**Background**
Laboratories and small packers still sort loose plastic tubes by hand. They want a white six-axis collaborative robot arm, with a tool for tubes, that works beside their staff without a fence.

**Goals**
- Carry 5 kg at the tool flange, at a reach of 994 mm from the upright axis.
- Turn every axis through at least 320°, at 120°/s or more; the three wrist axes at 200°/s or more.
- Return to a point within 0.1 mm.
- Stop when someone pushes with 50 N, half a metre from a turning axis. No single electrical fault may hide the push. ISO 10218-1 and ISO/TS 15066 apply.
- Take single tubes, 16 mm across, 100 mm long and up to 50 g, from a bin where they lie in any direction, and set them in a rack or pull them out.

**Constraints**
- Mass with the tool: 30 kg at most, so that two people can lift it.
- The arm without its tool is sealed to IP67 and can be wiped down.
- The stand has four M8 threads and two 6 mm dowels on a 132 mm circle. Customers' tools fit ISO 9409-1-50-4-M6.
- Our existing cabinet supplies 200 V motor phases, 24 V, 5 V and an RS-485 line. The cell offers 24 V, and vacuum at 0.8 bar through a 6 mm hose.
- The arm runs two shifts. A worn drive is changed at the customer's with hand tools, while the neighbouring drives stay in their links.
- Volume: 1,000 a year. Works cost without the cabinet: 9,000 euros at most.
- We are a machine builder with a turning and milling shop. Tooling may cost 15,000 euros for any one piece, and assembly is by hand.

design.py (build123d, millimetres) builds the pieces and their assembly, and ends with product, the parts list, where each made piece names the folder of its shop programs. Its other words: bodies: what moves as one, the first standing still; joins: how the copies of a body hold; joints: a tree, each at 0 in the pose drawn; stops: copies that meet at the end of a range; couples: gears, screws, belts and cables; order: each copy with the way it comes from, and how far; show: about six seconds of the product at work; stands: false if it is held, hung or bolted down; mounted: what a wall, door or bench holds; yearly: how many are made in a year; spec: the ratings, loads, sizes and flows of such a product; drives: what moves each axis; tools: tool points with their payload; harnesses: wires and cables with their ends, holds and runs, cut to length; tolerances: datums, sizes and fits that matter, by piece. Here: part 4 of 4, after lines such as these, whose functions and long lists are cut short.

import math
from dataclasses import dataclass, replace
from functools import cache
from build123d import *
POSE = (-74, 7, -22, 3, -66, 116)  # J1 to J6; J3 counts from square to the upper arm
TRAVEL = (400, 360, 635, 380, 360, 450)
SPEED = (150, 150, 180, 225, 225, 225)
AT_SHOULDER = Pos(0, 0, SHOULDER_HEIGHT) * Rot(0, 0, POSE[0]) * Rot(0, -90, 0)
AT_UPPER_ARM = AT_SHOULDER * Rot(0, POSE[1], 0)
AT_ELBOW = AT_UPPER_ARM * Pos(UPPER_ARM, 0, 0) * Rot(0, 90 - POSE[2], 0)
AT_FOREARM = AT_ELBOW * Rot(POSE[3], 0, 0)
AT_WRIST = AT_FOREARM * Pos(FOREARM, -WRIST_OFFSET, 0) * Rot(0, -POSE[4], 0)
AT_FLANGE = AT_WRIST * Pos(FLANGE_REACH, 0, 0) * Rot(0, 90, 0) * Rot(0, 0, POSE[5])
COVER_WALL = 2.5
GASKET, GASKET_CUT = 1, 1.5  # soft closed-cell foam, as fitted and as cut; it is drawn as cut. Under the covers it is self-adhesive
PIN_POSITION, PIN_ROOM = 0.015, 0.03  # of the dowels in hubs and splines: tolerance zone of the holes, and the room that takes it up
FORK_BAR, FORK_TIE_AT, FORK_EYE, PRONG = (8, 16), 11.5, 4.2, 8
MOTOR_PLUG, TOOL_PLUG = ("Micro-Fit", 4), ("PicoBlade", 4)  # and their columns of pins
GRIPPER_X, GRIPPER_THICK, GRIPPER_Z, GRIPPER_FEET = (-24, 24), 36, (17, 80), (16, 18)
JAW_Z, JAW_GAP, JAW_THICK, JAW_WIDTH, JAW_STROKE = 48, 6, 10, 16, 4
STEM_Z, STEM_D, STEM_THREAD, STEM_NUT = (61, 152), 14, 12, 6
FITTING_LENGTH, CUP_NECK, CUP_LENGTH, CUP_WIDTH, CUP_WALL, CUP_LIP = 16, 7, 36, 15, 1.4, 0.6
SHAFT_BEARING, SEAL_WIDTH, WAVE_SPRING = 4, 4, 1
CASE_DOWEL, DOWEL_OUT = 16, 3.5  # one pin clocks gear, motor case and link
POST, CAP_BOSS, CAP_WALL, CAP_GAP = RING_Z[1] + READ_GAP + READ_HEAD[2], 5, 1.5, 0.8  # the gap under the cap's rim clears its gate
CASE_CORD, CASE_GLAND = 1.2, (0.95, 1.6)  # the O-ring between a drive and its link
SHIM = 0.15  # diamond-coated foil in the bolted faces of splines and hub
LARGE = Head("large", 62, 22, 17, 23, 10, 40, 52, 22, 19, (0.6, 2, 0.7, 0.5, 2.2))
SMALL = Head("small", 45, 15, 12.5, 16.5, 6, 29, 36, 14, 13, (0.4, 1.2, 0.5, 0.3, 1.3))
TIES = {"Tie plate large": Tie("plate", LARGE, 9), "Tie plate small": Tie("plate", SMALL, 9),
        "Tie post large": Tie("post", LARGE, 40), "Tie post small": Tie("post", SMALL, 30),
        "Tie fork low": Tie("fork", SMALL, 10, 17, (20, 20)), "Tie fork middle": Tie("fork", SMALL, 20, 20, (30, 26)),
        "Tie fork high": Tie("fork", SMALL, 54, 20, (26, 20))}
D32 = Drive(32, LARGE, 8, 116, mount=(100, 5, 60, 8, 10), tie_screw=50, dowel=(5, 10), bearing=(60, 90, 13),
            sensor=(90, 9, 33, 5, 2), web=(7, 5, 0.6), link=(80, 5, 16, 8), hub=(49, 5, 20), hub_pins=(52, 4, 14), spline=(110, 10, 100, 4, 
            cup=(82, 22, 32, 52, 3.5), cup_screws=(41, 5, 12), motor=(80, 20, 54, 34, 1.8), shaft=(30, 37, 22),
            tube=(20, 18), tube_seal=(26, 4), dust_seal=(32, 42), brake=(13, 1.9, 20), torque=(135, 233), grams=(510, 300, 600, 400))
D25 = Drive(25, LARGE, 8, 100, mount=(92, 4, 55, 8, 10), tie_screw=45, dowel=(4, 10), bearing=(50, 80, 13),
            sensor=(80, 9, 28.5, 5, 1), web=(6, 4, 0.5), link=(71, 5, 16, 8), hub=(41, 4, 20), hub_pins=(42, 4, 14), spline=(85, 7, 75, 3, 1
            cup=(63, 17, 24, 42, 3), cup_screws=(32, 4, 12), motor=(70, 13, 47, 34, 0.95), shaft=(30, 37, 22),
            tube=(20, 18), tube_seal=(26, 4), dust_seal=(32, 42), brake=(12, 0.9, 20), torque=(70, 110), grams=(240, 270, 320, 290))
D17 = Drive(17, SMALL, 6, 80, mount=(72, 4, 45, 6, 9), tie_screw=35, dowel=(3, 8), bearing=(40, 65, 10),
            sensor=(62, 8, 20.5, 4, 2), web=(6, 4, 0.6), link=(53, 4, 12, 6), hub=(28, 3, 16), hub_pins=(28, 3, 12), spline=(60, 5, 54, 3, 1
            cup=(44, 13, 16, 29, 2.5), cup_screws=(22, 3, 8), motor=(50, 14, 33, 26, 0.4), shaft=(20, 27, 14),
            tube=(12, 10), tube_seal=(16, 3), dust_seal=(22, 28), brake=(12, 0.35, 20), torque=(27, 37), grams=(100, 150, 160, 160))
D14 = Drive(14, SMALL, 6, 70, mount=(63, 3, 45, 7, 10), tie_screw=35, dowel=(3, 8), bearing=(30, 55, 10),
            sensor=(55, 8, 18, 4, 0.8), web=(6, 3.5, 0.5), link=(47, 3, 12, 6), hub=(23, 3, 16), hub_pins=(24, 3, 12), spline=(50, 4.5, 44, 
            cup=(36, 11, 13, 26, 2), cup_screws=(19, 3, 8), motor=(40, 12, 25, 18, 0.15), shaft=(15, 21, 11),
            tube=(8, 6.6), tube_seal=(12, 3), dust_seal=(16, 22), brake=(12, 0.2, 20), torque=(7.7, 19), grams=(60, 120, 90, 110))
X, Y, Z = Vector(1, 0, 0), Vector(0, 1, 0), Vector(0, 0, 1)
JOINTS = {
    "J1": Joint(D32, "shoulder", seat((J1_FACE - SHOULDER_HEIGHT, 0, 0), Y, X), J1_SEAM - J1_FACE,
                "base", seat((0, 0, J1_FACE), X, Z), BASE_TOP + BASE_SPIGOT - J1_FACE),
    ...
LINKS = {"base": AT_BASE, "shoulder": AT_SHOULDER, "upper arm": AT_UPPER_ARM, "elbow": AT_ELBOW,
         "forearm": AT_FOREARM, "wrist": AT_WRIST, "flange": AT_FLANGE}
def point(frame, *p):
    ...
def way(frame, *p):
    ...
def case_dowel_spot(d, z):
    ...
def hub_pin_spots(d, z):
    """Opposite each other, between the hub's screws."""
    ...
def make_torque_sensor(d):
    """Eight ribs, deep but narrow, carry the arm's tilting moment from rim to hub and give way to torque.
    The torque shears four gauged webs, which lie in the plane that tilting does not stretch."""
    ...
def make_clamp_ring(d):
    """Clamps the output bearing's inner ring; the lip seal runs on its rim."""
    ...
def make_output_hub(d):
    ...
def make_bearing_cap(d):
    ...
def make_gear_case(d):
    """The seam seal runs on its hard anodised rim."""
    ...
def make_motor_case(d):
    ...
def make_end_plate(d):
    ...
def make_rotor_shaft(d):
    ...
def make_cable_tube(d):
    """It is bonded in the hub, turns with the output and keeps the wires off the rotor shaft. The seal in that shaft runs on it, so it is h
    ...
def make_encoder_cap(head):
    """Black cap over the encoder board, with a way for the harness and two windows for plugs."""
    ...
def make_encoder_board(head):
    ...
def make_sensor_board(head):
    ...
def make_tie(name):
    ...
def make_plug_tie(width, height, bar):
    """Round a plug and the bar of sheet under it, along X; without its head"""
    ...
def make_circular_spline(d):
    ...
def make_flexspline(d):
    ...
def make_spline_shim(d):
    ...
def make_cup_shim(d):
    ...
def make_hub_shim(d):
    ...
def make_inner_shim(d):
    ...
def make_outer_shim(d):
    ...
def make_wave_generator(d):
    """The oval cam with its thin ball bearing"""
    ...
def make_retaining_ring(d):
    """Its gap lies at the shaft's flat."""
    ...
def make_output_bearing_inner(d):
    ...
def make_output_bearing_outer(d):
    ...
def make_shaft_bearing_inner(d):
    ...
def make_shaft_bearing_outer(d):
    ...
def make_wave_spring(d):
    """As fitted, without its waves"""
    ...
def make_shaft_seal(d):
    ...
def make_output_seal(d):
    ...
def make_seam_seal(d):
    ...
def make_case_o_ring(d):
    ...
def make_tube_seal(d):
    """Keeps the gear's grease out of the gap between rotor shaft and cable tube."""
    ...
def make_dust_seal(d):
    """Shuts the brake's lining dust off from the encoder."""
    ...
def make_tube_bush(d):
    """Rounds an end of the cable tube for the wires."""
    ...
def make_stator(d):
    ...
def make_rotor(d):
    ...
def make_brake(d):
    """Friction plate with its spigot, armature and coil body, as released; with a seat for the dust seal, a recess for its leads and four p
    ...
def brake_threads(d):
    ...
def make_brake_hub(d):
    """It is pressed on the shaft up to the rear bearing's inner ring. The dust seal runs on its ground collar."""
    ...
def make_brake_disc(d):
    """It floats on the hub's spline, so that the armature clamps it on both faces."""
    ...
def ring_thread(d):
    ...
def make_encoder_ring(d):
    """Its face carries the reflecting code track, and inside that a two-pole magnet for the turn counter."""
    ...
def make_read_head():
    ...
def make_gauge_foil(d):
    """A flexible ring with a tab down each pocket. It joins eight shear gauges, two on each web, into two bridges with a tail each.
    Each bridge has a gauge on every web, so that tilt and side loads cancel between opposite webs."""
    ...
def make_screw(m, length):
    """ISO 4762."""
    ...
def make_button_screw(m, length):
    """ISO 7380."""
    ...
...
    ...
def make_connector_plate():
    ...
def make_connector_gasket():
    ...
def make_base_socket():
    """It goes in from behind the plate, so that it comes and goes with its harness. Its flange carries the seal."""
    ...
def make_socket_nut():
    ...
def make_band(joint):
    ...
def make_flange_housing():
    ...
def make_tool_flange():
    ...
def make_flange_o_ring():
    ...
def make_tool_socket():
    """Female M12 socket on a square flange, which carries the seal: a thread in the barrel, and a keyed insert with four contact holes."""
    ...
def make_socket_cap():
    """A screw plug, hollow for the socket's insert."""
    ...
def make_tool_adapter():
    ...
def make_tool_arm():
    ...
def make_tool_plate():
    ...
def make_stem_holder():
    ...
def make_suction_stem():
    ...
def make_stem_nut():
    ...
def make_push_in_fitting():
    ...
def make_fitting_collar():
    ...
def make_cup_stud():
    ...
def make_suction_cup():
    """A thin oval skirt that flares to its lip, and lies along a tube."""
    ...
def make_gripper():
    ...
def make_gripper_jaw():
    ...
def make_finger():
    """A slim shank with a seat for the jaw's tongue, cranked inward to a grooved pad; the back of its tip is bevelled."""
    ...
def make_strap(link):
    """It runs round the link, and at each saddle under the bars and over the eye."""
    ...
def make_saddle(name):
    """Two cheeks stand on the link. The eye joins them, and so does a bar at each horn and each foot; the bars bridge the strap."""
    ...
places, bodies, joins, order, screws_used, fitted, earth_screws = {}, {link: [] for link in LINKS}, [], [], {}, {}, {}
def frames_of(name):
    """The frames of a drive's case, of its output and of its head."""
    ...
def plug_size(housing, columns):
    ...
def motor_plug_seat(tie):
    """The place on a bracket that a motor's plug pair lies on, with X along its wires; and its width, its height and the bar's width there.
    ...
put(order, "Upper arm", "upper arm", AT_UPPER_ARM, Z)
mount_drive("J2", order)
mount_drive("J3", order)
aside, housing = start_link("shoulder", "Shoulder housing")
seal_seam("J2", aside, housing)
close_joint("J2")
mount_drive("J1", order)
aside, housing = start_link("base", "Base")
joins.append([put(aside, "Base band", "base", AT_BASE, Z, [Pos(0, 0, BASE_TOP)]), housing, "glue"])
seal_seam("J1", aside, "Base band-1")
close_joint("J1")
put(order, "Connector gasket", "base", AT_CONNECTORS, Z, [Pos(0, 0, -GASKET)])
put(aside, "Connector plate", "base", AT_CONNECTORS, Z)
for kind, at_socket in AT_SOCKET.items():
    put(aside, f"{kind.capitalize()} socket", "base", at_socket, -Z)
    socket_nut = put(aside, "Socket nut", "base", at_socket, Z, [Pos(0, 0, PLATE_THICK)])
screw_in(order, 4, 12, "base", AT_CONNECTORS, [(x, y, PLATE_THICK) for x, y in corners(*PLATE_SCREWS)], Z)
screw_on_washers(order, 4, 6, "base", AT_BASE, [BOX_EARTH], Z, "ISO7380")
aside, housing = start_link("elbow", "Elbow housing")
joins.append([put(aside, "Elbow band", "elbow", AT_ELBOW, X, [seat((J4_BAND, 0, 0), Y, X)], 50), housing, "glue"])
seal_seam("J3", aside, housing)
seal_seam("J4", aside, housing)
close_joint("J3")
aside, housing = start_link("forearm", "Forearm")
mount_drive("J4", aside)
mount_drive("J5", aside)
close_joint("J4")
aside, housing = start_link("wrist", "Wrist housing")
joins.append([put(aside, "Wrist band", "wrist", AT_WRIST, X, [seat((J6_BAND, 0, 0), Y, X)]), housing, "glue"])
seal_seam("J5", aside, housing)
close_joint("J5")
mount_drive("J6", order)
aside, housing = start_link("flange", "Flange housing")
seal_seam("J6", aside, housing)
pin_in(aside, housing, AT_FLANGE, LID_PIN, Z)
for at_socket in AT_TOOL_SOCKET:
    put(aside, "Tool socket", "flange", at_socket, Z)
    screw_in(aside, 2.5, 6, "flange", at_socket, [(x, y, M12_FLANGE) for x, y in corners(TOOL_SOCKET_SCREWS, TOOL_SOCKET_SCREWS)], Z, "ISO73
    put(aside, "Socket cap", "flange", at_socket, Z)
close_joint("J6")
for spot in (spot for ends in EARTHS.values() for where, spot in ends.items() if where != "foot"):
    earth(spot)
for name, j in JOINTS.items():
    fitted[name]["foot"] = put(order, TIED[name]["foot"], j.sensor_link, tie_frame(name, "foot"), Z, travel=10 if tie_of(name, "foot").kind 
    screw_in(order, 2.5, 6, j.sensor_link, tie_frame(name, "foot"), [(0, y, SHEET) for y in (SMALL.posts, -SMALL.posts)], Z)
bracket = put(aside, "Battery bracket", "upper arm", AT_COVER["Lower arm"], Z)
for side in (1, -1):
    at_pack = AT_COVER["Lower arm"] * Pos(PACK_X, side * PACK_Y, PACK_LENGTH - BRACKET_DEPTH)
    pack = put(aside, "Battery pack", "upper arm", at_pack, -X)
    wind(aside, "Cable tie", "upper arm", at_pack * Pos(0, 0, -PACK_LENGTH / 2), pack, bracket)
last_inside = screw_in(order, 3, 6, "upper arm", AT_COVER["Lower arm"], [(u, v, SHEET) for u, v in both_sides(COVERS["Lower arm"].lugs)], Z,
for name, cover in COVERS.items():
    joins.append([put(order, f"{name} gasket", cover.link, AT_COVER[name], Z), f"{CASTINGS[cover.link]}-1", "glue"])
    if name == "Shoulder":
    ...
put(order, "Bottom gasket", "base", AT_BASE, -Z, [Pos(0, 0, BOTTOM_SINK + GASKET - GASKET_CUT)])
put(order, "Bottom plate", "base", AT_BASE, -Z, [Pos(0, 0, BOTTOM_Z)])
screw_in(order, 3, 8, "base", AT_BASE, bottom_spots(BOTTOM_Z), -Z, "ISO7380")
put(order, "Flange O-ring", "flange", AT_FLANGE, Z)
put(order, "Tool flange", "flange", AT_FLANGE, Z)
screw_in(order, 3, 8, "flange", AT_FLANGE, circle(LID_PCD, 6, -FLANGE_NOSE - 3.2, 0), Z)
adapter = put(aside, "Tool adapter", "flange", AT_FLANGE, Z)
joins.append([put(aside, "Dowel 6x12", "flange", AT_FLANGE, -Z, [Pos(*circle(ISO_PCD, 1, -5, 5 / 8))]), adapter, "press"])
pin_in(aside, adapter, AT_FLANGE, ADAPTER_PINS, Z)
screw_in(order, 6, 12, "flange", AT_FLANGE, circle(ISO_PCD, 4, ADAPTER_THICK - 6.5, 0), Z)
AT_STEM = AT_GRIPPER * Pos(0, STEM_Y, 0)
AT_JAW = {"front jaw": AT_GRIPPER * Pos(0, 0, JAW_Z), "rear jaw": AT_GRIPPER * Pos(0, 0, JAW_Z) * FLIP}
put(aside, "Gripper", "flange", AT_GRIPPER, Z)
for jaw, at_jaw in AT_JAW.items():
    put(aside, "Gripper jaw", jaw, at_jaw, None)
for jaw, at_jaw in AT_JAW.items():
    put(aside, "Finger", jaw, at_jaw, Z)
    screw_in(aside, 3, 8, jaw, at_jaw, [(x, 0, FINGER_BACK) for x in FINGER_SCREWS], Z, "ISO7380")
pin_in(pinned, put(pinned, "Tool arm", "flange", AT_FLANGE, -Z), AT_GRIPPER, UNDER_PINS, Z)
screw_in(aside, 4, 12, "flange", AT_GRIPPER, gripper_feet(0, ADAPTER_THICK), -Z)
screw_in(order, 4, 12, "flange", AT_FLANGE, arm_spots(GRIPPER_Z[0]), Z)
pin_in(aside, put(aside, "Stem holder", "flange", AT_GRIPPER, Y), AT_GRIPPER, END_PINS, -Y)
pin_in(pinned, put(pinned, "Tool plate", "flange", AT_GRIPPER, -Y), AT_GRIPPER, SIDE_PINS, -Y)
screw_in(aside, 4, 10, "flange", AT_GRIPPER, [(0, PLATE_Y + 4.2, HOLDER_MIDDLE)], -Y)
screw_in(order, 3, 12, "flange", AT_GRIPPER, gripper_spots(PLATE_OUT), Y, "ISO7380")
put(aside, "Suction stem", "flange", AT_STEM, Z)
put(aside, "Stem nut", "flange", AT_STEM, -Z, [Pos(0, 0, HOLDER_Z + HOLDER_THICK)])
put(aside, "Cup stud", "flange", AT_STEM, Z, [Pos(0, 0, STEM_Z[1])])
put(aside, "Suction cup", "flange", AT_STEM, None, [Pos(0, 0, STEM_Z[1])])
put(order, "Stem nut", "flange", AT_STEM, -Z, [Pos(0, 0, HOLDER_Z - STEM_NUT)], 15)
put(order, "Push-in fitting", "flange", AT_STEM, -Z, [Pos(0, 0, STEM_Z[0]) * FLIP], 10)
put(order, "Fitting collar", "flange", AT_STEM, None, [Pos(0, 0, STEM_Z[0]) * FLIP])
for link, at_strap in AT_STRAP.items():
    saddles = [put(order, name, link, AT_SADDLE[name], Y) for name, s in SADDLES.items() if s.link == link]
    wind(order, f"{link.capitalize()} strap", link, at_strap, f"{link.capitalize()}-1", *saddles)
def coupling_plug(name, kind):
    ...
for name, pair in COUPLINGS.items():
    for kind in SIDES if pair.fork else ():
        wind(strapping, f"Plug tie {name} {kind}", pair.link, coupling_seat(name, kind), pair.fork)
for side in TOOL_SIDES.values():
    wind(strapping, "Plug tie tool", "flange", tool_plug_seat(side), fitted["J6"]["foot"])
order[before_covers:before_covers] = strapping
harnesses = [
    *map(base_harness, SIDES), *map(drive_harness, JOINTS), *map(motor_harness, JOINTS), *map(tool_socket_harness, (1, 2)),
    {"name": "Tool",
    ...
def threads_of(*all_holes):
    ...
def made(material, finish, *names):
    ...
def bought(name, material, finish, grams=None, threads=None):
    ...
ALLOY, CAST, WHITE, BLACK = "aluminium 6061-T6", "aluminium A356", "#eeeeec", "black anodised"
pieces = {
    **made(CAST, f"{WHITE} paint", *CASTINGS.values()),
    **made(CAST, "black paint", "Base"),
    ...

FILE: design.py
for d in (D32, D25, D17, D14):
    n, (gear_g, bearing_g, motor_g, brake_g) = d.size, d.grams
    gear = f"strain wave reducer, short cup component set {n}, large bore, 100 to 1, {d.torque[1]} N m peak"
    roller = "crossed roller bearing {} x {} x {}".format(*d.bearing)
    ball = f"thin section ball bearing {d.shaft[0]} x {d.shaft[1]} x {SHAFT_BEARING}"
    motor = f"frameless servo motor {d.motor[0]} x {d.motor[1]}, 200 V, {d.motor[4]} N m, with a 10k thermistor and leads"
    brake = f"hollow spring-applied brake {d.brake[1]} N m, 24 V, with leads"
    pieces |= {
        **made(d.sensor_metal, "blackened steel" if "steel" in d.sensor_metal else "aluminium", f"Torque sensor {n}"),
        **made("alloy steel 42CrMo4", "blackened steel", f"Clamp ring {n}"),
        **made("aluminium 7075-T6", "aluminium", f"Output hub {n}"),
        **made(ALLOY, "aluminium", f"Bearing cap {n}", f"Motor case {n}", f"End plate {n}"),
        **made(ALLOY, "dark grey anodised", f"Gear case {n}"),
        **made("steel C45", "bright steel", f"Rotor shaft {n}"),
        **made("stainless steel 420", "stainless steel", f"Cable tube {n}"),
        f"Circular spline {n}": bought(gear, "ductile iron", "grey steel", 0.5 * gear_g),
        f"Flexspline {n}": bought(gear, "alloy steel", "bright steel", 0.15 * gear_g),
        f"Wave generator {n}": bought(gear, "bearing steel", "bright steel", 0.35 * gear_g),
        f"Output bearing inner {n}": bought(roller, "bearing steel", "bright steel", 0.45 * bearing_g),
        f"Output bearing outer {n}": bought(roller, "bearing steel", "bright steel", 0.55 * bearing_g),
        f"Shaft bearing inner {n}": bought(ball, "bearing steel", "bright steel", d.shaft[0] / 8),
        f"Shaft bearing outer {n}": bought(ball, "bearing steel", "bright steel", d.shaft[1] / 8),
        f"Stator {n}": bought(motor, "laminated silicon steel", "copper", 0.72 * motor_g),
        f"Rotor {n}": bought(motor, "steel ring with neodymium magnets", "nickel", 0.28 * motor_g),
        f"Brake {n}": bought(brake, "mild steel S235", "zinc steel", 0.9 * brake_g, threads_of(brake_threads(d))),
        f"Brake disc {n}": bought(brake, "steel disc with linings", "blackened steel", 0.06 * brake_g),
        f"Brake hub {n}": bought(f"splined hub for a brake of {d.brake[1]} N m, bore {d.shaft[0] - 0.5} with a flat, ground collar {d.dust_seal[0]}", "steel", "bright steel", 0.05 * brake_g),
        f"Encoder ring {n}": bought(f"absolute encoder ring {d.shaft[0] - 1} x {d.head.ring_d} with a two-pole magnet", "aluminium", "chrome", 9, threads_of(ring_thread(d))),
        f"Gauge foil {n}": bought(f"two strain gauge bridges 4 x 1000 ohm on a flexible ring, size {n}", "polyimide", "#c8801e plastic", 0.5),
        f"Wave spring {n}": bought(f"wave spring for a bore of {d.shaft[1]}, free height 2", "spring steel", "blackened steel"),
        f"Retaining ring {n}": {**bought(f"flat-wire snap ring for a shaft of {d.shaft[0] - 1}", "spring steel", "blackened steel"), "flexible": True},
        f"Inner shim {n}": bought(f"shim ring {d.bearing[0]} x {d.bearing[0] + 8}, 0.2 to 0.5 in steps of 0.01", "spring steel", "bright steel"),
        f"Outer shim {n}": bought(f"shim ring {d.bearing[1] - 8} x {d.bearing[1]}, 0.2 to 0.5 in steps of 0.02", "spring steel", "bright steel"),
        f"Shaft seal {n}": bought(f"shaft seal {d.shaft[0]} x {d.shaft[1]} x 4", "rubber NBR", "black rubber", d.shaft[0] / 12),
        f"Output seal {n}": bought(f"shaft seal {2 * d.land_r:g} x {2 * d.land_r + 8:g} x 4", "rubber NBR", "black rubber", d.land_r / 6),
        f"Seam seal {n}": bought(f"low-friction lip seal, cut to size, {d.case_d} x {d.case_d + 5} x 4", "rubber NBR", "black rubber", d.case_d / 20),
        f"Case O-ring {n}": bought(f"O-ring {d.case_d - 3} x {CASE_CORD}", "rubber NBR", "black rubber", d.case_d / 150),
        f"Tube seal {n}": bought("shaft seal {} x {} x {}".format(d.tube[0], *d.tube_seal), "rubber NBR", "black rubber", d.tube[0] / 12),
        f"Dust seal {n}": bought("dust seal with a PTFE-faced lip for dry running, {} x {} x {}".format(*d.dust_seal, SEAL_WIDTH), "rubber NBR", "black rubber", d.dust_seal[0] / 10),
        f"Tube bush {n}": bought(f"insulating end bush for a tube of {d.tube[1]} bore", "PA6", "black plastic"),
        **{f"{where} shim {n}": bought(f"diamond friction shim {SHIM}, {d.count} holes on {pcd}", "spring steel", "nickel")
           for where, pcd in (("Spline", d.spline[2]), ("Cup", d.cup_screws[0]), ("Hub", f"{d.hub[0]} and 2 on {d.hub_pins[0]}"))},
    }


def placed_closely(spots):
    return {"features": [{"at": list(spot), "position": PIN_POSITION} for spot in spots]}


# Hub, clamp ring and sensor take the same two dowels; the largest circular spline takes both a pilot and a dowel of its motor case.
tolerances = {f"{piece} {d.size}": placed_closely(hub_pin_spots(d, z)) for d in (D32, D25, D17, D14)
              for piece, z in (("Torque sensor", d.sensor[1] - 1), ("Clamp ring", d.bearing_z - 1), ("Output hub", d.bearing_z + 1))}
tolerances["Motor case 32"] = placed_closely(case_dowel_spot(D32, D32.motor_z))

CHAIN = list(LINKS)
AXES = [(AT_SHOULDER, X), (AT_UPPER_ARM, Y), (AT_ELBOW, -Y), (AT_FOREARM, X), (AT_WRIST, -Y), (AT_FLANGE, Z)]
HOME = (-90, 0, 0, 0, 0, 180)  # the middle of each range; at J6's the suction stem stands away from the forearm
RATIO = 100
joints, couples, drives = [], [], []
for k, (name, j) in enumerate(JOINTS.items()):
    part, centre, axis = fitted[name], point(frames_of(name)[0], 0, 0, j.drive.bearing_z), way(AXES[k][0], *AXES[k][1])
    middle, case_leads = HOME[k] - POSE[k], j.case_link == CHAIN[k]
    joints += [{"name": name, "type": "hinge", "on": CHAIN[k], "moves": CHAIN[k + 1], "at": centre, "axis": axis, "range": [middle - TRAVEL[k] / 2, middle + TRAVEL[k] / 2]},
               {"name": f"{name} rotor", "type": "hinge", "on": j.case_link, "moves": f"{name} rotor", "at": centre, "axis": axis}]
    couples.append({"follows": f"{name} rotor", "drive": name, "ratio": -RATIO if case_leads else RATIO, "unit": True,
                    "between": [part["Wave generator"], part["Flexspline" if case_leads else "Circular spline"]]})
    drives.append({"joint": name, "by": [part["Stator"], part["Rotor"]], "rated": j.drive.torque[0], "peak": j.drive.torque[1], "speed": SPEED[k], "brake": True})
joints += [{"name": jaw, "type": "slide", "on": "flange", "moves": jaw, "at": point(at_jaw, GRIPPER_X[1], 0, JAW_GAP), "axis": way(at_jaw, *Z), "range": [-JAW_STROKE, JAW_STROKE]}
           for jaw, at_jaw in AT_JAW.items()]
drives.append({"joint": "front jaw", "by": ["Gripper-1", "Gripper jaw-1"], "rated": 40, "peak": 50, "speed": 50})
couples.append({"follows": "rear jaw", "drive": "front jaw", "ratio": 1, "unit": True, "between": ["Gripper jaw-2", "Gripper jaw-1"]})

if __name__ == "__main__":
    assembly = Compound(children=[
        *[at * make_upper_arm() for at in places["Upper arm"]],  # Upper arm
        *[at * make_gear_case(D32) for at in places["Gear case 32"]],  # Gear case 32
        *[at * make_output_bearing_outer(D32) for at in places["Output bearing outer 32"]],  # Output bearing outer 32
        *[at * make_output_bearing_inner(D32) for at in places["Output bearing inner 32"]],  # Output bearing inner 32
        *[at * make_output_hub(D32) for at in places["Output hub 32"]],  # Output hub 32
        *[at * make_inner_shim(D32) for at in places["Inner shim 32"]],  # Inner shim 32
        *[at * make_outer_shim(D32) for at in places["Outer shim 32"]],  # Outer shim 32
        *[at * make_bearing_cap(D32) for at in places["Bearing cap 32"]],  # Bearing cap 32
        *[at * make_output_seal(D32) for at in places["Output seal 32"]],  # Output seal 32
        *[at * make_hub_shim(D32) for at in places["Hub shim 32"]],  # Hub shim 32
        *[at * make_clamp_ring(D32) for at in places["Clamp ring 32"]],  # Clamp ring 32
        *[at * make_torque_sensor(D32) for at in places["Torque sensor 32"]],  # Torque sensor 32
        *[at * make_gauge_foil(D32) for at in places["Gauge foil 32"]],  # Gauge foil 32
        *[at * make_board_spacer() for at in places["Board spacer"]],  # Board spacer
        *[at * make_sensor_board(LARGE) for at in places["Sensor board large"]],  # Sensor board large
        *[at * make_cup_shim(D32) for at in places["Cup shim 32"]],  # Cup shim 32
        *[at * make_flexspline(D32) for at in places["Flexspline 32"]],  # Flexspline 32
        *[at * make_case_o_ring(D32) for at in places["Case O-ring 32"]],  # Case O-ring 32
        *[at * make_rotor_shaft(D32) for at in places["Rotor shaft 32"]],  # Rotor shaft 32
        *[at * make_rotor(D32) for at in places["Rotor 32"]],  # Rotor 32
        *[at * make_shaft_bearing_inner(D32) for at in places["Shaft bearing inner 32"]],  # Shaft bearing inner 32
        *[at * make_shaft_bearing_outer(D32) for at in places["Shaft bearing outer 32"]],  # Shaft bearing outer 32
        *[at * make_tube_seal(D32) for at in places["Tube seal 32"]],  # Tube seal 32
        *[at * make_dust_seal(D32) for at in places["Dust seal 32"]],  # Dust seal 32
        *[at * make_motor_case(D32) for at in places["Motor case 32"]],  # Motor case 32
        *[at * make_stator(D32) for at in places["Stator 32"]],  # Stator 32
        *[at * make_shaft_seal(D32) for at in places["Shaft seal 32"]],  # Shaft seal 32
        *[at * make_wave_spring(D32) for at in places["Wave spring 32"]],  # Wave spring 32
        *[at * make_end_plate(D32) for at in places["End plate 32"]],  # End plate 32
        *[at * make_brake(D32) for at in places["Brake 32"]],  # Brake 32
        *[at * make_brake_disc(D32) for at in places["Brake disc 32"]],  # Brake disc 32
        *[at * make_brake_hub(D32) for at in places["Brake hub 32"]],  # Brake hub 32
        *[at * make_encoder_ring(D32) for at in places["Encoder ring 32"]],  # Encoder ring 32
        *[at * make_encoder_board(LARGE) for at in places["Encoder board large"]],  # Encoder board large
        *[at * make_read_head() for at in places["Read head"]],  # Read head
        *[at * make_encoder_cap(LARGE) for at in places["Encoder cap large"]],  # Encoder cap large
        *[at * make_limiter(2.5, CAP_BOSS) for at in places["Cap sleeve"]],  # Cap sleeve
        *[at * make_tie("Tie plate large") for at in places["Tie plate large"]],  # Tie plate large
        *[at * make_tie("Tie post large") for at in places["Tie post large"]],  # Tie post large
        *[at * make_wave_generator(D32) for at in places["Wave generator 32"]],  # Wave generator 32
        *[at * make_retaining_ring(D32) for at in places["Retaining ring 32"]],  # Retaining ring 32
        *[at * make_spline_shim(D32) for at in places["Spline shim 32"]],  # Spline shim 32
        *[at * make_circular_spline(D32) for at in places["Circular spline 32"]],  # Circular spline 32
        *[at * make_cable_tube(D32) for at in places["Cable tube 32"]],  # Cable tube 32
        *[at * make_tube_bush(D32) for at in places["Tube bush 32"]],  # Tube bush 32
        *[at * make_gear_case(D25) for at in places["Gear case 25"]],  # Gear case 25
        *[at * make_output_bearing_outer(D25) for at in places["Output bearing outer 25"]],  # Output bearing outer 25
        *[at * make_output_bearing_inner(D25) for at in places["Output bearing inner 25"]],  # Output bearing inner 25
        *[at * make_output_hub(D25) for at in places["Output hub 25"]],  # Output hub 25
        *[at * make_inner_shim(D25) for at in places["Inner shim 25"]],  # Inner shim 25
        *[at * make_outer_shim(D25) for at in places["Outer shim 25"]],  # Outer shim 25
        *[at * make_bearing_cap(D25) for at in places["Bearing cap 25"]],  # Bearing cap 25
        *[at * make_output_seal(D25) for at in places["Output seal 25"]],  # Output seal 25
        *[at * make_hub_shim(D25) for at in places["Hub shim 25"]],  # Hub shim 25
        *[at * make_clamp_ring(D25) for at in places["Clamp ring 25"]],  # Clamp ring 25
        *[at * make_torque_sensor(D25) for at in places["Torque sensor 25"]],  # Torque sensor 25
        *[at * make_gauge_foil(D25) for at in places["Gauge foil 25"]],  # Gauge foil 25
        *[at * make_cup_shim(D25) for at in places["Cup shim 25"]],  # Cup shim 25
        *[at * make_flexspline(D25) for at in places["Flexspline 25"]],  # Flexspline 25
        *[at * make_case_o_ring(D25) for at in places["Case O-ring 25"]],  # Case O-ring 25
        *[at * make_rotor_shaft(D25) for at in places["Rotor shaft 25"]],  # Rotor shaft 25
        *[at * make_rotor(D25) for at in places["Rotor 25"]],  # Rotor 25
        *[at * make_shaft_bearing_inner(D25) for at in places["Shaft bearing inner 25"]],  # Shaft bearing inner 25
        *[at * make_shaft_bearing_outer(D25) for at in places["Shaft bearing outer 25"]],  # Shaft bearing outer 25
        *[at * make_tube_seal(D25) for at in places["Tube seal 25"]],  # Tube seal 25
        *[at * make_dust_seal(D25) for at in places["Dust seal 25"]],  # Dust seal 25
        *[at * make_motor_case(D25) for at in places["Motor case 25"]],  # Motor case 25
        *[at * make_stator(D25) for at in places["Stator 25"]],  # Stator 25
        *[at * make_shaft_seal(D25) for at in places["Shaft seal 25"]],  # Shaft seal 25
        *[at * make_wave_spring(D25) for at in places["Wave spring 25"]],  # Wave spring 25
        *[at * make_end_plate(D25) for at in places["End plate 25"]],  # End plate 25
        *[at * make_brake(D25) for at in places["Brake 25"]],  # Brake 25
        *[at * make_brake_disc(D25) for at in places["Brake disc 25"]],  # Brake disc 25
        *[at * make_brake_hub(D25) for at in places["Brake hub 25"]],  # Brake hub 25
        *[at * make_encoder_ring(D25) for at in places["Encoder ring 25"]],  # Encoder ring 25
        *[at * make_wave_generator(D25) for at in places["Wave generator 25"]],  # Wave generator 25
        *[at * make_retaining_ring(D25) for at in places["Retaining ring 25"]],  # Retaining ring 25
        *[at * make_spline_shim(D25) for at in places["Spline shim 25"]],  # Spline shim 25
        *[at * make_circular_spline(D25) for at in places["Circular spline 25"]],  # Circular spline 25
        *[at * make_cable_tube(D25) for at in places["Cable tube 25"]],  # Cable tube 25
        *[at * make_tube_bush(D25) for at in places["Tube bush 25"]],  # Tube bush 25
        *[at * make_shoulder_housing() for at in places["Shoulder housing"]],  # Shoulder housing
        *[at * make_seam_seal(D32) for at in places["Seam seal 32"]],  # Seam seal 32
        *[at * make_base() for at in places["Base"]],  # Base
        *[at * make_band("J1") for at in places["Base band"]],  # Base band
        *[at * make_connector_gasket() for at in places["Connector gasket"]],  # Connector gasket
        *[at * make_connector_plate() for at in places["Connector plate"]],  # Connector plate
        *[at * make_base_socket() for at in places["Power socket"]],  # Power socket
        *[at * make_socket_nut() for at in places["Socket nut"]],  # Socket nut
        *[at * make_base_socket() for at in places["Signal socket"]],  # Signal socket
        *[at * make_elbow_housing() for at in places["Elbow housing"]],  # Elbow housing
        *[at * make_band("J4") for at in places["Elbow band"]],  # Elbow band
        *[at * make_seam_seal(D25) for at in places["Seam seal 25"]],  # Seam seal 25
        *[at * make_seam_seal(D17) for at in places["Seam seal 17"]],  # Seam seal 17
        *[at * make_forearm() for at in places["Forearm"]],  # Forearm
        *[at * make_gear_case(D17) for at in places["Gear case 17"]],  # Gear case 17
        *[at * make_output_bearing_outer(D17) for at in places["Output bearing outer 17"]],  # Output bearing outer 17
        *[at * make_output_bearing_inner(D17) for at in places["Output bearing inner 17"]],  # Output bearing inner 17
        *[at * make_output_hub(D17) for at in places["Output hub 17"]],  # Output hub 17
        *[at * make_inner_shim(D17) for at in places["Inner shim 17"]],  # Inner shim 17
        *[at * make_outer_shim(D17) for at in places["Outer shim 17"]],  # Outer shim 17
        *[at * make_bearing_cap(D17) for at in places["Bearing cap 17"]],  # Bearing cap 17
        *[at * make_output_seal(D17) for at in places["Output seal 17"]],  # Output seal 17
        *[at * make_hub_shim(D17) for at in places["Hub shim 17"]],  # Hub shim 17
        *[at * make_clamp_ring(D17) for at in places["Clamp ring 17"]],  # Clamp ring 17
        *[at * make_torque_sensor(D17) for at in places["Torque sensor 17"]],  # Torque sensor 17
        *[at * make_gauge_foil(D17) for at in places["Gauge foil 17"]],  # Gauge foil 17
        *[at * make_sensor_board(SMALL) for at in places["Sensor board small"]],  # Sensor board small
        *[at * make_cup_shim(D17) for at in places["Cup shim 17"]],  # Cup shim 17
        *[at * make_flexspline(D17) for at in places["Flexspline 17"]],  # Flexspline 17
        *[at * make_case_o_ring(D17) for at in places["Case O-ring 17"]],  # Case O-ring 17
        *[at * make_rotor_shaft(D17) for at in places["Rotor shaft 17"]],  # Rotor shaft 17
        *[at * make_rotor(D17) for at in places["Rotor 17"]],  # Rotor 17
        *[at * make_shaft_bearing_inner(D17) for at in places["Shaft bearing inner 17"]],  # Shaft bearing inner 17
        *[at * make_shaft_bearing_outer(D17) for at in places["Shaft bearing outer 17"]],  # Shaft bearing outer 17
        *[at * make_tube_seal(D17) for at in places["Tube seal 17"]],  # Tube seal 17
        *[at * make_dust_seal(D17) for at in places["Dust seal 17"]],  # Dust seal 17
        *[at * make_motor_case(D17) for at in places["Motor case 17"]],  # Motor case 17
        *[at * make_stator(D17) for at in places["Stator 17"]],  # Stator 17
        *[at * make_shaft_seal(D17) for at in places["Shaft seal 17"]],  # Shaft seal 17
        *[at * make_wave_spring(D17) for at in places["Wave spring 17"]],  # Wave spring 17
        *[at * make_end_plate(D17) for at in places["End plate 17"]],  # End plate 17
        *[at * make_brake(D17) for at in places["Brake 17"]],  # Brake 17
        *[at * make_brake_disc(D17) for at in places["Brake disc 17"]],  # Brake disc 17
        *[at * make_brake_hub(D17) for at in places["Brake hub 17"]],  # Brake hub 17
        *[at * make_encoder_ring(D17) for at in places["Encoder ring 17"]],  # Encoder ring 17
        *[at * make_encoder_board(SMALL) for at in places["Encoder board small"]],  # Encoder board small
        *[at * make_encoder_cap(SMALL) for at in places["Encoder cap small"]],  # Encoder cap small
        *[at * make_tie("Tie plate small") for at in places["Tie plate small"]],  # Tie plate small
        *[at * make_tie("Tie post small") for at in places["Tie post small"]],  # Tie post small
        *[at * make_wave_generator(D17) for at in places["Wave generator 17"]],  # Wave generator 17
        *[at * make_retaining_ring(D17) for at in places["Retaining ring 17"]],  # Retaining ring 17
        *[at * make_spline_shim(D17) for at in places["Spline shim 17"]],  # Spline shim 17
        *[at * make_circular_spline(D17) for at in places["Circular spline 17"]],  # Circular spline 17
        *[at * make_cable_tube(D17) for at in places["Cable tube 17"]],  # Cable tube 17
        *[at * make_tube_bush(D17) for at in places["Tube bush 17"]],  # Tube bush 17
        *[at * make_wrist_housing() for at in places["Wrist housing"]],  # Wrist housing
        *[at * make_band("J6") for at in places["Wrist band"]],  # Wrist band
        *[at * make_gear_case(D14) for at in places["Gear case 14"]],  # Gear case 14
        *[at * make_output_bearing_outer(D14) for at in places["Output bearing outer 14"]],  # Output bearing outer 14
        *[at * make_output_bearing_inner(D14) for at in places["Output bearing inner 14"]],  # Output bearing inner 14
        *[at * make_output_hub(D14) for at in places["Output hub 14"]],  # Output hub 14
        *[at * make_inner_shim(D14) for at in places["Inner shim 14"]],  # Inner shim 14
        *[at * make_outer_shim(D14) for at in places["Outer shim 14"]],  # Outer shim 14
        *[at * make_bearing_cap(D14) for at in places["Bearing cap 14"]],  # Bearing cap 14
        *[at * make_output_seal(D14) for at in places["Output seal 14"]],  # Output seal 14
        *[at * make_hub_shim(D14) for at in places["Hub shim 14"]],  # Hub shim 14
        *[at * make_clamp_ring(D14) for at in places["Clamp ring 14"]],  # Clamp ring 14
        *[at * make_torque_sensor(D14) for at in places["Torque sensor 14"]],  # Torque sensor 14
        *[at * make_gauge_foil(D14) for at in places["Gauge foil 14"]],  # Gauge foil 14
        *[at * make_cup_shim(D14) for at in places["Cup shim 14"]],  # Cup shim 14
        *[at * make_flexspline(D14) for at in places["Flexspline 14"]],  # Flexspline 14
        *[at * make_case_o_ring(D14) for at in places["Case O-ring 14"]],  # Case O-ring 14
        *[at * make_rotor_shaft(D14) for at in places["Rotor shaft 14"]],  # Rotor shaft 14
        *[at * make_rotor(D14) for at in places["Rotor 14"]],  # Rotor 14
        *[at * make_shaft_bearing_inner(D14) for at in places["Shaft bearing inner 14"]],  # Shaft bearing inner 14
        *[at * make_shaft_bearing_outer(D14) for at in places["Shaft bearing outer 14"]],  # Shaft bearing outer 14
        *[at * make_tube_seal(D14) for at in places["Tube seal 14"]],  # Tube seal 14
        *[at * make_dust_seal(D14) for at in places["Dust seal 14"]],  # Dust seal 14
        *[at * make_motor_case(D14) for at in places["Motor case 14"]],  # Motor case 14
        *[at * make_stator(D14) for at in places["Stator 14"]],  # Stator 14
        *[at * make_shaft_seal(D14) for at in places["Shaft seal 14"]],  # Shaft seal 14
        *[at * make_wave_spring(D14) for at in places["Wave spring 14"]],  # Wave spring 14
        *[at * make_end_plate(D14) for at in places["End plate 14"]],  # End plate 14
        *[at * make_brake(D14) for at in places["Brake 14"]],  # Brake 14
        *[at * make_brake_disc(D14) for at in places["Brake disc 14"]],  # Brake disc 14
        *[at * make_brake_hub(D14) for at in places["Brake hub 14"]],  # Brake hub 14
        *[at * make_encoder_ring(D14) for at in places["Encoder ring 14"]],  # Encoder ring 14
        *[at * make_wave_generator(D14) for at in places["Wave generator 14"]],  # Wave generator 14
        *[at * make_retaining_ring(D14) for at in places["Retaining ring 14"]],  # Retaining ring 14
        *[at * make_spline_shim(D14) for at in places["Spline shim 14"]],  # Spline shim 14
        *[at * make_circular_spline(D14) for at in places["Circular spline 14"]],  # Circular spline 14
        *[at * make_cable_tube(D14) for at in places["Cable tube 14"]],  # Cable tube 14
        *[at * make_tube_bush(D14) for at in places["Tube bush 14"]],  # Tube bush 14
        *[at * make_flange_housing() for at in places["Flange housing"]],  # Flange housing
        *[at * make_seam_seal(D14) for at in places["Seam seal 14"]],  # Seam seal 14
        *[at * make_tool_socket() for at in places["Tool socket"]],  # Tool socket
        *[at * make_socket_cap() for at in places["Socket cap"]],  # Socket cap
        *[at * make_battery_bracket() for at in places["Battery bracket"]],  # Battery bracket
        *[at * make_battery_pack() for at in places["Battery pack"]],  # Battery pack
        *[at * make_cable_tie() for at in places["Cable tie"]],  # Cable tie
        *[at * make_tie("Tie fork low") for at in places["Tie fork low"]],  # Tie fork low
        *[at * make_tie("Tie fork middle") for at in places["Tie fork middle"]],  # Tie fork middle
        *[at * make_tie("Tie fork high") for at in places["Tie fork high"]],  # Tie fork high
        *[at * make_plug_tie(*motor_plug_seat(TIES["Tie plate small"])[1]) for at in places["Plug tie plate"]],  # Plug tie plate
        *[at * make_plug_tie(*motor_plug_seat(TIES["Tie post small"])[1]) for at in places["Plug tie post"]],  # Plug tie post
        *[at * make_plug_tie(*plug_size(*coupling_plug("J1", "power")), PRONG) for at in places["Plug tie J1 power"]],  # Plug tie J1 power
        *[at * make_plug_tie(*plug_size(*coupling_plug("J1", "signal")), PRONG) for at in places["Plug tie J1 signal"]],  # Plug tie J1 signal

        *[at * make_plug_tie(*plug_size(*coupling_plug("J2", "power")), PRONG) for at in places["Plug tie J2 power"]],  # Plug tie J2 power
        *[at * make_plug_tie(*plug_size(*coupling_plug("J2", "signal")), PRONG) for at in places["Plug tie J2 signal"]],  # Plug tie J2 signal
        *[at * make_plug_tie(*plug_size(*coupling_plug("J4", "power")), PRONG) for at in places["Plug tie J4 power"]],  # Plug tie J4 power
        *[at * make_plug_tie(*plug_size(*coupling_plug("J4", "signal")), PRONG) for at in places["Plug tie J4 signal"]],  # Plug tie J4 signal
        *[at * make_plug_tie(*plug_size(*coupling_plug("J6", "power")), PRONG) for at in places["Plug tie J6 power"]],  # Plug tie J6 power
        *[at * make_plug_tie(*plug_size(*coupling_plug("J6", "signal")), PRONG) for at in places["Plug tie J6 signal"]],  # Plug tie J6 signal
        *[at * make_plug_tie(*plug_size(*TOOL_PLUG), PRONG) for at in places["Plug tie tool"]],  # Plug tie tool
        *[at * make_gasket("Shoulder") for at in places["Shoulder gasket"]],  # Shoulder gasket
        *[at * make_cover("Shoulder") for at in places["Shoulder cover"]],  # Shoulder cover
        *[at * make_status_lens() for at in places["Status lens"]],  # Status lens
        *[at * make_light_board() for at in places["Light board"]],  # Light board
        *[at * make_tapping_screw() for at in places["Tapping screw"]],  # Tapping screw
        *[at * make_gasket("Lower arm") for at in places["Lower arm gasket"]],  # Lower arm gasket
        *[at * make_cover("Lower arm") for at in places["Lower arm cover"]],  # Lower arm cover
        *[at * make_gasket("Upper arm") for at in places["Upper arm gasket"]],  # Upper arm gasket
        *[at * make_cover("Upper arm") for at in places["Upper arm cover"]],  # Upper arm cover
        *[at * make_gasket("Elbow") for at in places["Elbow gasket"]],  # Elbow gasket
        *[at * make_cover("Elbow") for at in places["Elbow cover"]],  # Elbow cover
        *[at * make_gasket("Forearm") for at in places["Forearm gasket"]],  # Forearm gasket
        *[at * make_cover("Forearm") for at in places["Forearm cover"]],  # Forearm cover
        *[at * make_gasket("Wrist") for at in places["Wrist gasket"]],  # Wrist gasket
        *[at * make_cover("Wrist") for at in places["Wrist cover"]],  # Wrist cover
        *[at * make_limiter(3, GASKET + COVER_WALL) for at in places["Cover sleeve"]],  # Cover sleeve
        *[at * make_bottom_gasket() for at in places["Bottom gasket"]],  # Bottom gasket
        *[at * make_bottom_plate() for at in places["Bottom plate"]],  # Bottom plate
        *[at * make_flange_o_ring() for at in places["Flange O-ring"]],  # Flange O-ring
        *[at * make_tool_flange() for at in places["Tool flange"]],  # Tool flange
        *[at * make_tool_adapter() for at in places["Tool adapter"]],  # Tool adapter
        *[at * make_gripper() for at in places["Gripper"]],  # Gripper
        *[at * make_gripper_jaw() for at in places["Gripper jaw"]],  # Gripper jaw
        *[at * make_finger() for at in places["Finger"]],  # Finger
        *[at * make_tool_arm() for at in places["Tool arm"]],  # Tool arm
        *[at * make_tool_plate() for at in places["Tool plate"]],  # Tool plate
        *[at * make_stem_holder() for at in places["Stem holder"]],  # Stem holder
        *[at * make_suction_stem() for at in places["Suction stem"]],  # Suction stem
        *[at * make_stem_nut() for at in places["Stem nut"]],  # Stem nut
        *[at * make_cup_stud() for at in places["Cup stud"]],  # Cup stud
        *[at * make_suction_cup() for at in places["Suction cup"]],  # Suction cup
        *[at * make_push_in_fitting() for at in places["Push-in fitting"]],  # Push-in fitting
        *[at * make_fitting_collar() for at in places["Fitting collar"]],  # Fitting collar
        *[at * make_saddle("Upper arm saddle") for at in places["Upper arm saddle"]],  # Upper arm saddle
        *[at * make_saddle("Anchor saddle") for at in places["Anchor saddle"]],  # Anchor saddle
        *[at * make_strap("upper arm") for at in places["Upper arm strap"]],  # Upper arm strap
        *[at * make_saddle("Forearm saddle") for at in places["Forearm saddle"]],  # Forearm saddle
        *[at * make_strap("forearm") for at in places["Forearm strap"]],  # Forearm strap
        *[at * make_screw(5, 20) for at in places["Screw M5x20"]],  # Screw M5x20
        *[at * make_dowel(5, 10) for at in places["Dowel 5x10"]],  # Dowel 5x10
        *[at * make_screw(2, 8) for at in places["Screw M2x8"]],  # Screw M2x8
        *[at * make_screw(5, 12) for at in places["Screw M5x12"]],  # Screw M5x12
        *[at * make_screw(2.5, 20) for at in places["Screw M2.5x20"]],  # Screw M2.5x20
        *[at * make_screw(2.5, 12) for at in places["Screw M2.5x12"]],  # Screw M2.5x12
        *[at * make_screw(3, 50) for at in places["Screw M3x50"]],  # Screw M3x50
        *[at * make_screw(5, 60) for at in places["Screw M5x60"]],  # Screw M5x60
        *[at * make_screw(4, 20) for at in places["Screw M4x20"]],  # Screw M4x20
        *[at * make_dowel(4, 10) for at in places["Dowel 4x10"]],  # Dowel 4x10
        *[at * make_screw(4, 12) for at in places["Screw M4x12"]],  # Screw M4x12
        *[at * make_screw(3, 12) for at in places["Screw M3x12"]],  # Screw M3x12
        *[at * make_screw(3, 45) for at in places["Screw M3x45"]],  # Screw M3x45
        *[at * make_screw(4, 55) for at in places["Screw M4x55"]],  # Screw M4x55
        *[at * make_screw(5, 16) for at in places["Screw M5x16"]],  # Screw M5x16
        *[at * make_screw(3, 16) for at in places["Screw M3x16"]],  # Screw M3x16
        *[at * make_dowel(3, 8) for at in places["Dowel 3x8"]],  # Dowel 3x8
        *[at * make_screw(3, 8) for at in places["Screw M3x8"]],  # Screw M3x8
        *[at * make_screw(3, 10) for at in places["Screw M3x10"]],  # Screw M3x10
        *[at * make_screw(3, 35) for at in places["Screw M3x35"]],  # Screw M3x35
        *[at * make_screw(4, 45) for at in places["Screw M4x45"]],  # Screw M4x45
        *[at * make_button_screw(2.5, 6) for at in places["Button screw M2.5x6"]],  # Button screw M2.5x6
        *[at * make_screw(2.5, 6) for at in places["Screw M2.5x6"]],  # Screw M2.5x6
        *[at * make_button_screw(4, 6) for at in places["Button screw M4x6"]],  # Button screw M4x6
        *[at * make_button_screw(4, 8) for at in places["Button screw M4x8"]],  # Button screw M4x8
        *[at * make_hex_screw(4, 12) for at in places["Hex screw M4x12"]],  # Hex screw M4x12
        *[at * make_hex_screw(5, 16) for at in places["Hex screw M5x16"]],  # Hex screw M5x16
        *[at * make_dowel(3, 12) for at in places["Dowel 3x12"]],  # Dowel 3x12
        *[at * make_dowel(4, 14) for at in places["Dowel 4x14"]],  # Dowel 4x14
        *[at * make_button_screw(3, 6) for at in places["Button screw M3x6"]],  # Button screw M3x6
        *[at * make_button_screw(3, 8) for at in places["Button screw M3x8"]],  # Button screw M3x8
        *[at * make_dowel(6, 12) for at in places["Dowel 6x12"]],  # Dowel 6x12
        *[at * make_screw(6, 12) for at in places["Screw M6x12"]],  # Screw M6x12
        *[at * make_button_screw(3, 12) for at in places["Button screw M3x12"]],  # Button screw M3x12
        *[at * make_screw(4, 10) for at in places["Screw M4x10"]],  # Screw M4x10
        *[at * make_set_screw() for at in places["Set screw"]],  # Set screw
        *[at * make_dowel(3, CASE_DOWEL) for at in places["Dowel 3x16"]],  # Dowel 3x16
        *[at * make_dowel(4, CASE_DOWEL) for at in places["Dowel 4x16"]],  # Dowel 4x16
        *[at * make_dowel(5, CASE_DOWEL) for at in places["Dowel 5x16"]],  # Dowel 5x16
        *[at * make_washer(2.5) for at in places["Washer M2.5"]],  # Washer M2.5
        *[at * make_sealing_washer() for at in places["Sealing washer"]],  # Sealing washer
        *[at * make_toothed_washer() for at in places["Toothed washer"]],  # Toothed washer
        *[at * make_washer(4) for at in places["Washer M4"]],  # Washer M4
        *[at * make_washer(5) for at in places["Washer M5"]],  # Washer M5
    ])

product = {
    "name": "Six-axis collaborative robot arm, 5 kg, 994 mm",
    "yearly": 1000,
    "pieces": pieces,
    "bodies": bodies,
    "joins": joins,
    "joints": joints,
    "couples": couples,
    "drives": drives,
    "stops": [{"joint": jaw, "at": end, "between": [f"Gripper jaw-{k + 1}", "Gripper-1"]} for k, jaw in enumerate(AT_JAW) for end in (-JAW_STROKE, JAW_STROKE)],
    "tools": [{"on": "Tool flange-1", "at": point(AT_FLANGE, 0, 0, 0), "payload_kg": 5}],
    "harnesses": harnesses,
    "tolerances": tolerances,
    "order": order,
    "show": [
        {"move": {"J2": 4, "J3": -1, "J5": 5, "J6": 100}, "seconds": 0.9},
        {"move": {"J2": -14, "J3": 16, "J5": -30}, "seconds": 0.8},
        {"move": {"J1": 43, "J2": -9, "J3": 33, "J4": 6, "J5": -28, "J6": 22, "front jaw": 4}, "seconds": 1},
        {"move": {"J1": 44, "J2": -29, "J3": 1, "J4": 85, "J5": 46, "J6": -22}, "seconds": 1.2},
        {"move": {"J2": -22, "J3": -2, "front jaw": -4}, "seconds": 0.7},
        {"move": {**dict.fromkeys(JOINTS, 0), "front jaw": 0}, "seconds": 1.6},
    ],
    "spec": {"grams": 25700,  # 25 kg, and an estimate of 0.7 kg for the tool
             "volts": 200, "ip": 67,  # of the arm without its tool
             "mates": [["Tool flange-1", "PCD 50"], ["Base-1", "PCD 132"]],
             # the 0.8 bar are a vacuum
             "flows": [{"of": "air", "bar": 0.8, "in": point(AT_STEM, 0, 0, STEM_Z[1] + CUP_NECK - 1), "out": point(AT_STEM, 0, 0, STEM_Z[0] - FITTING_LENGTH + 4), "bore": 2}]},
    "stands": False,
    "mounted": ["Base-1"],
}
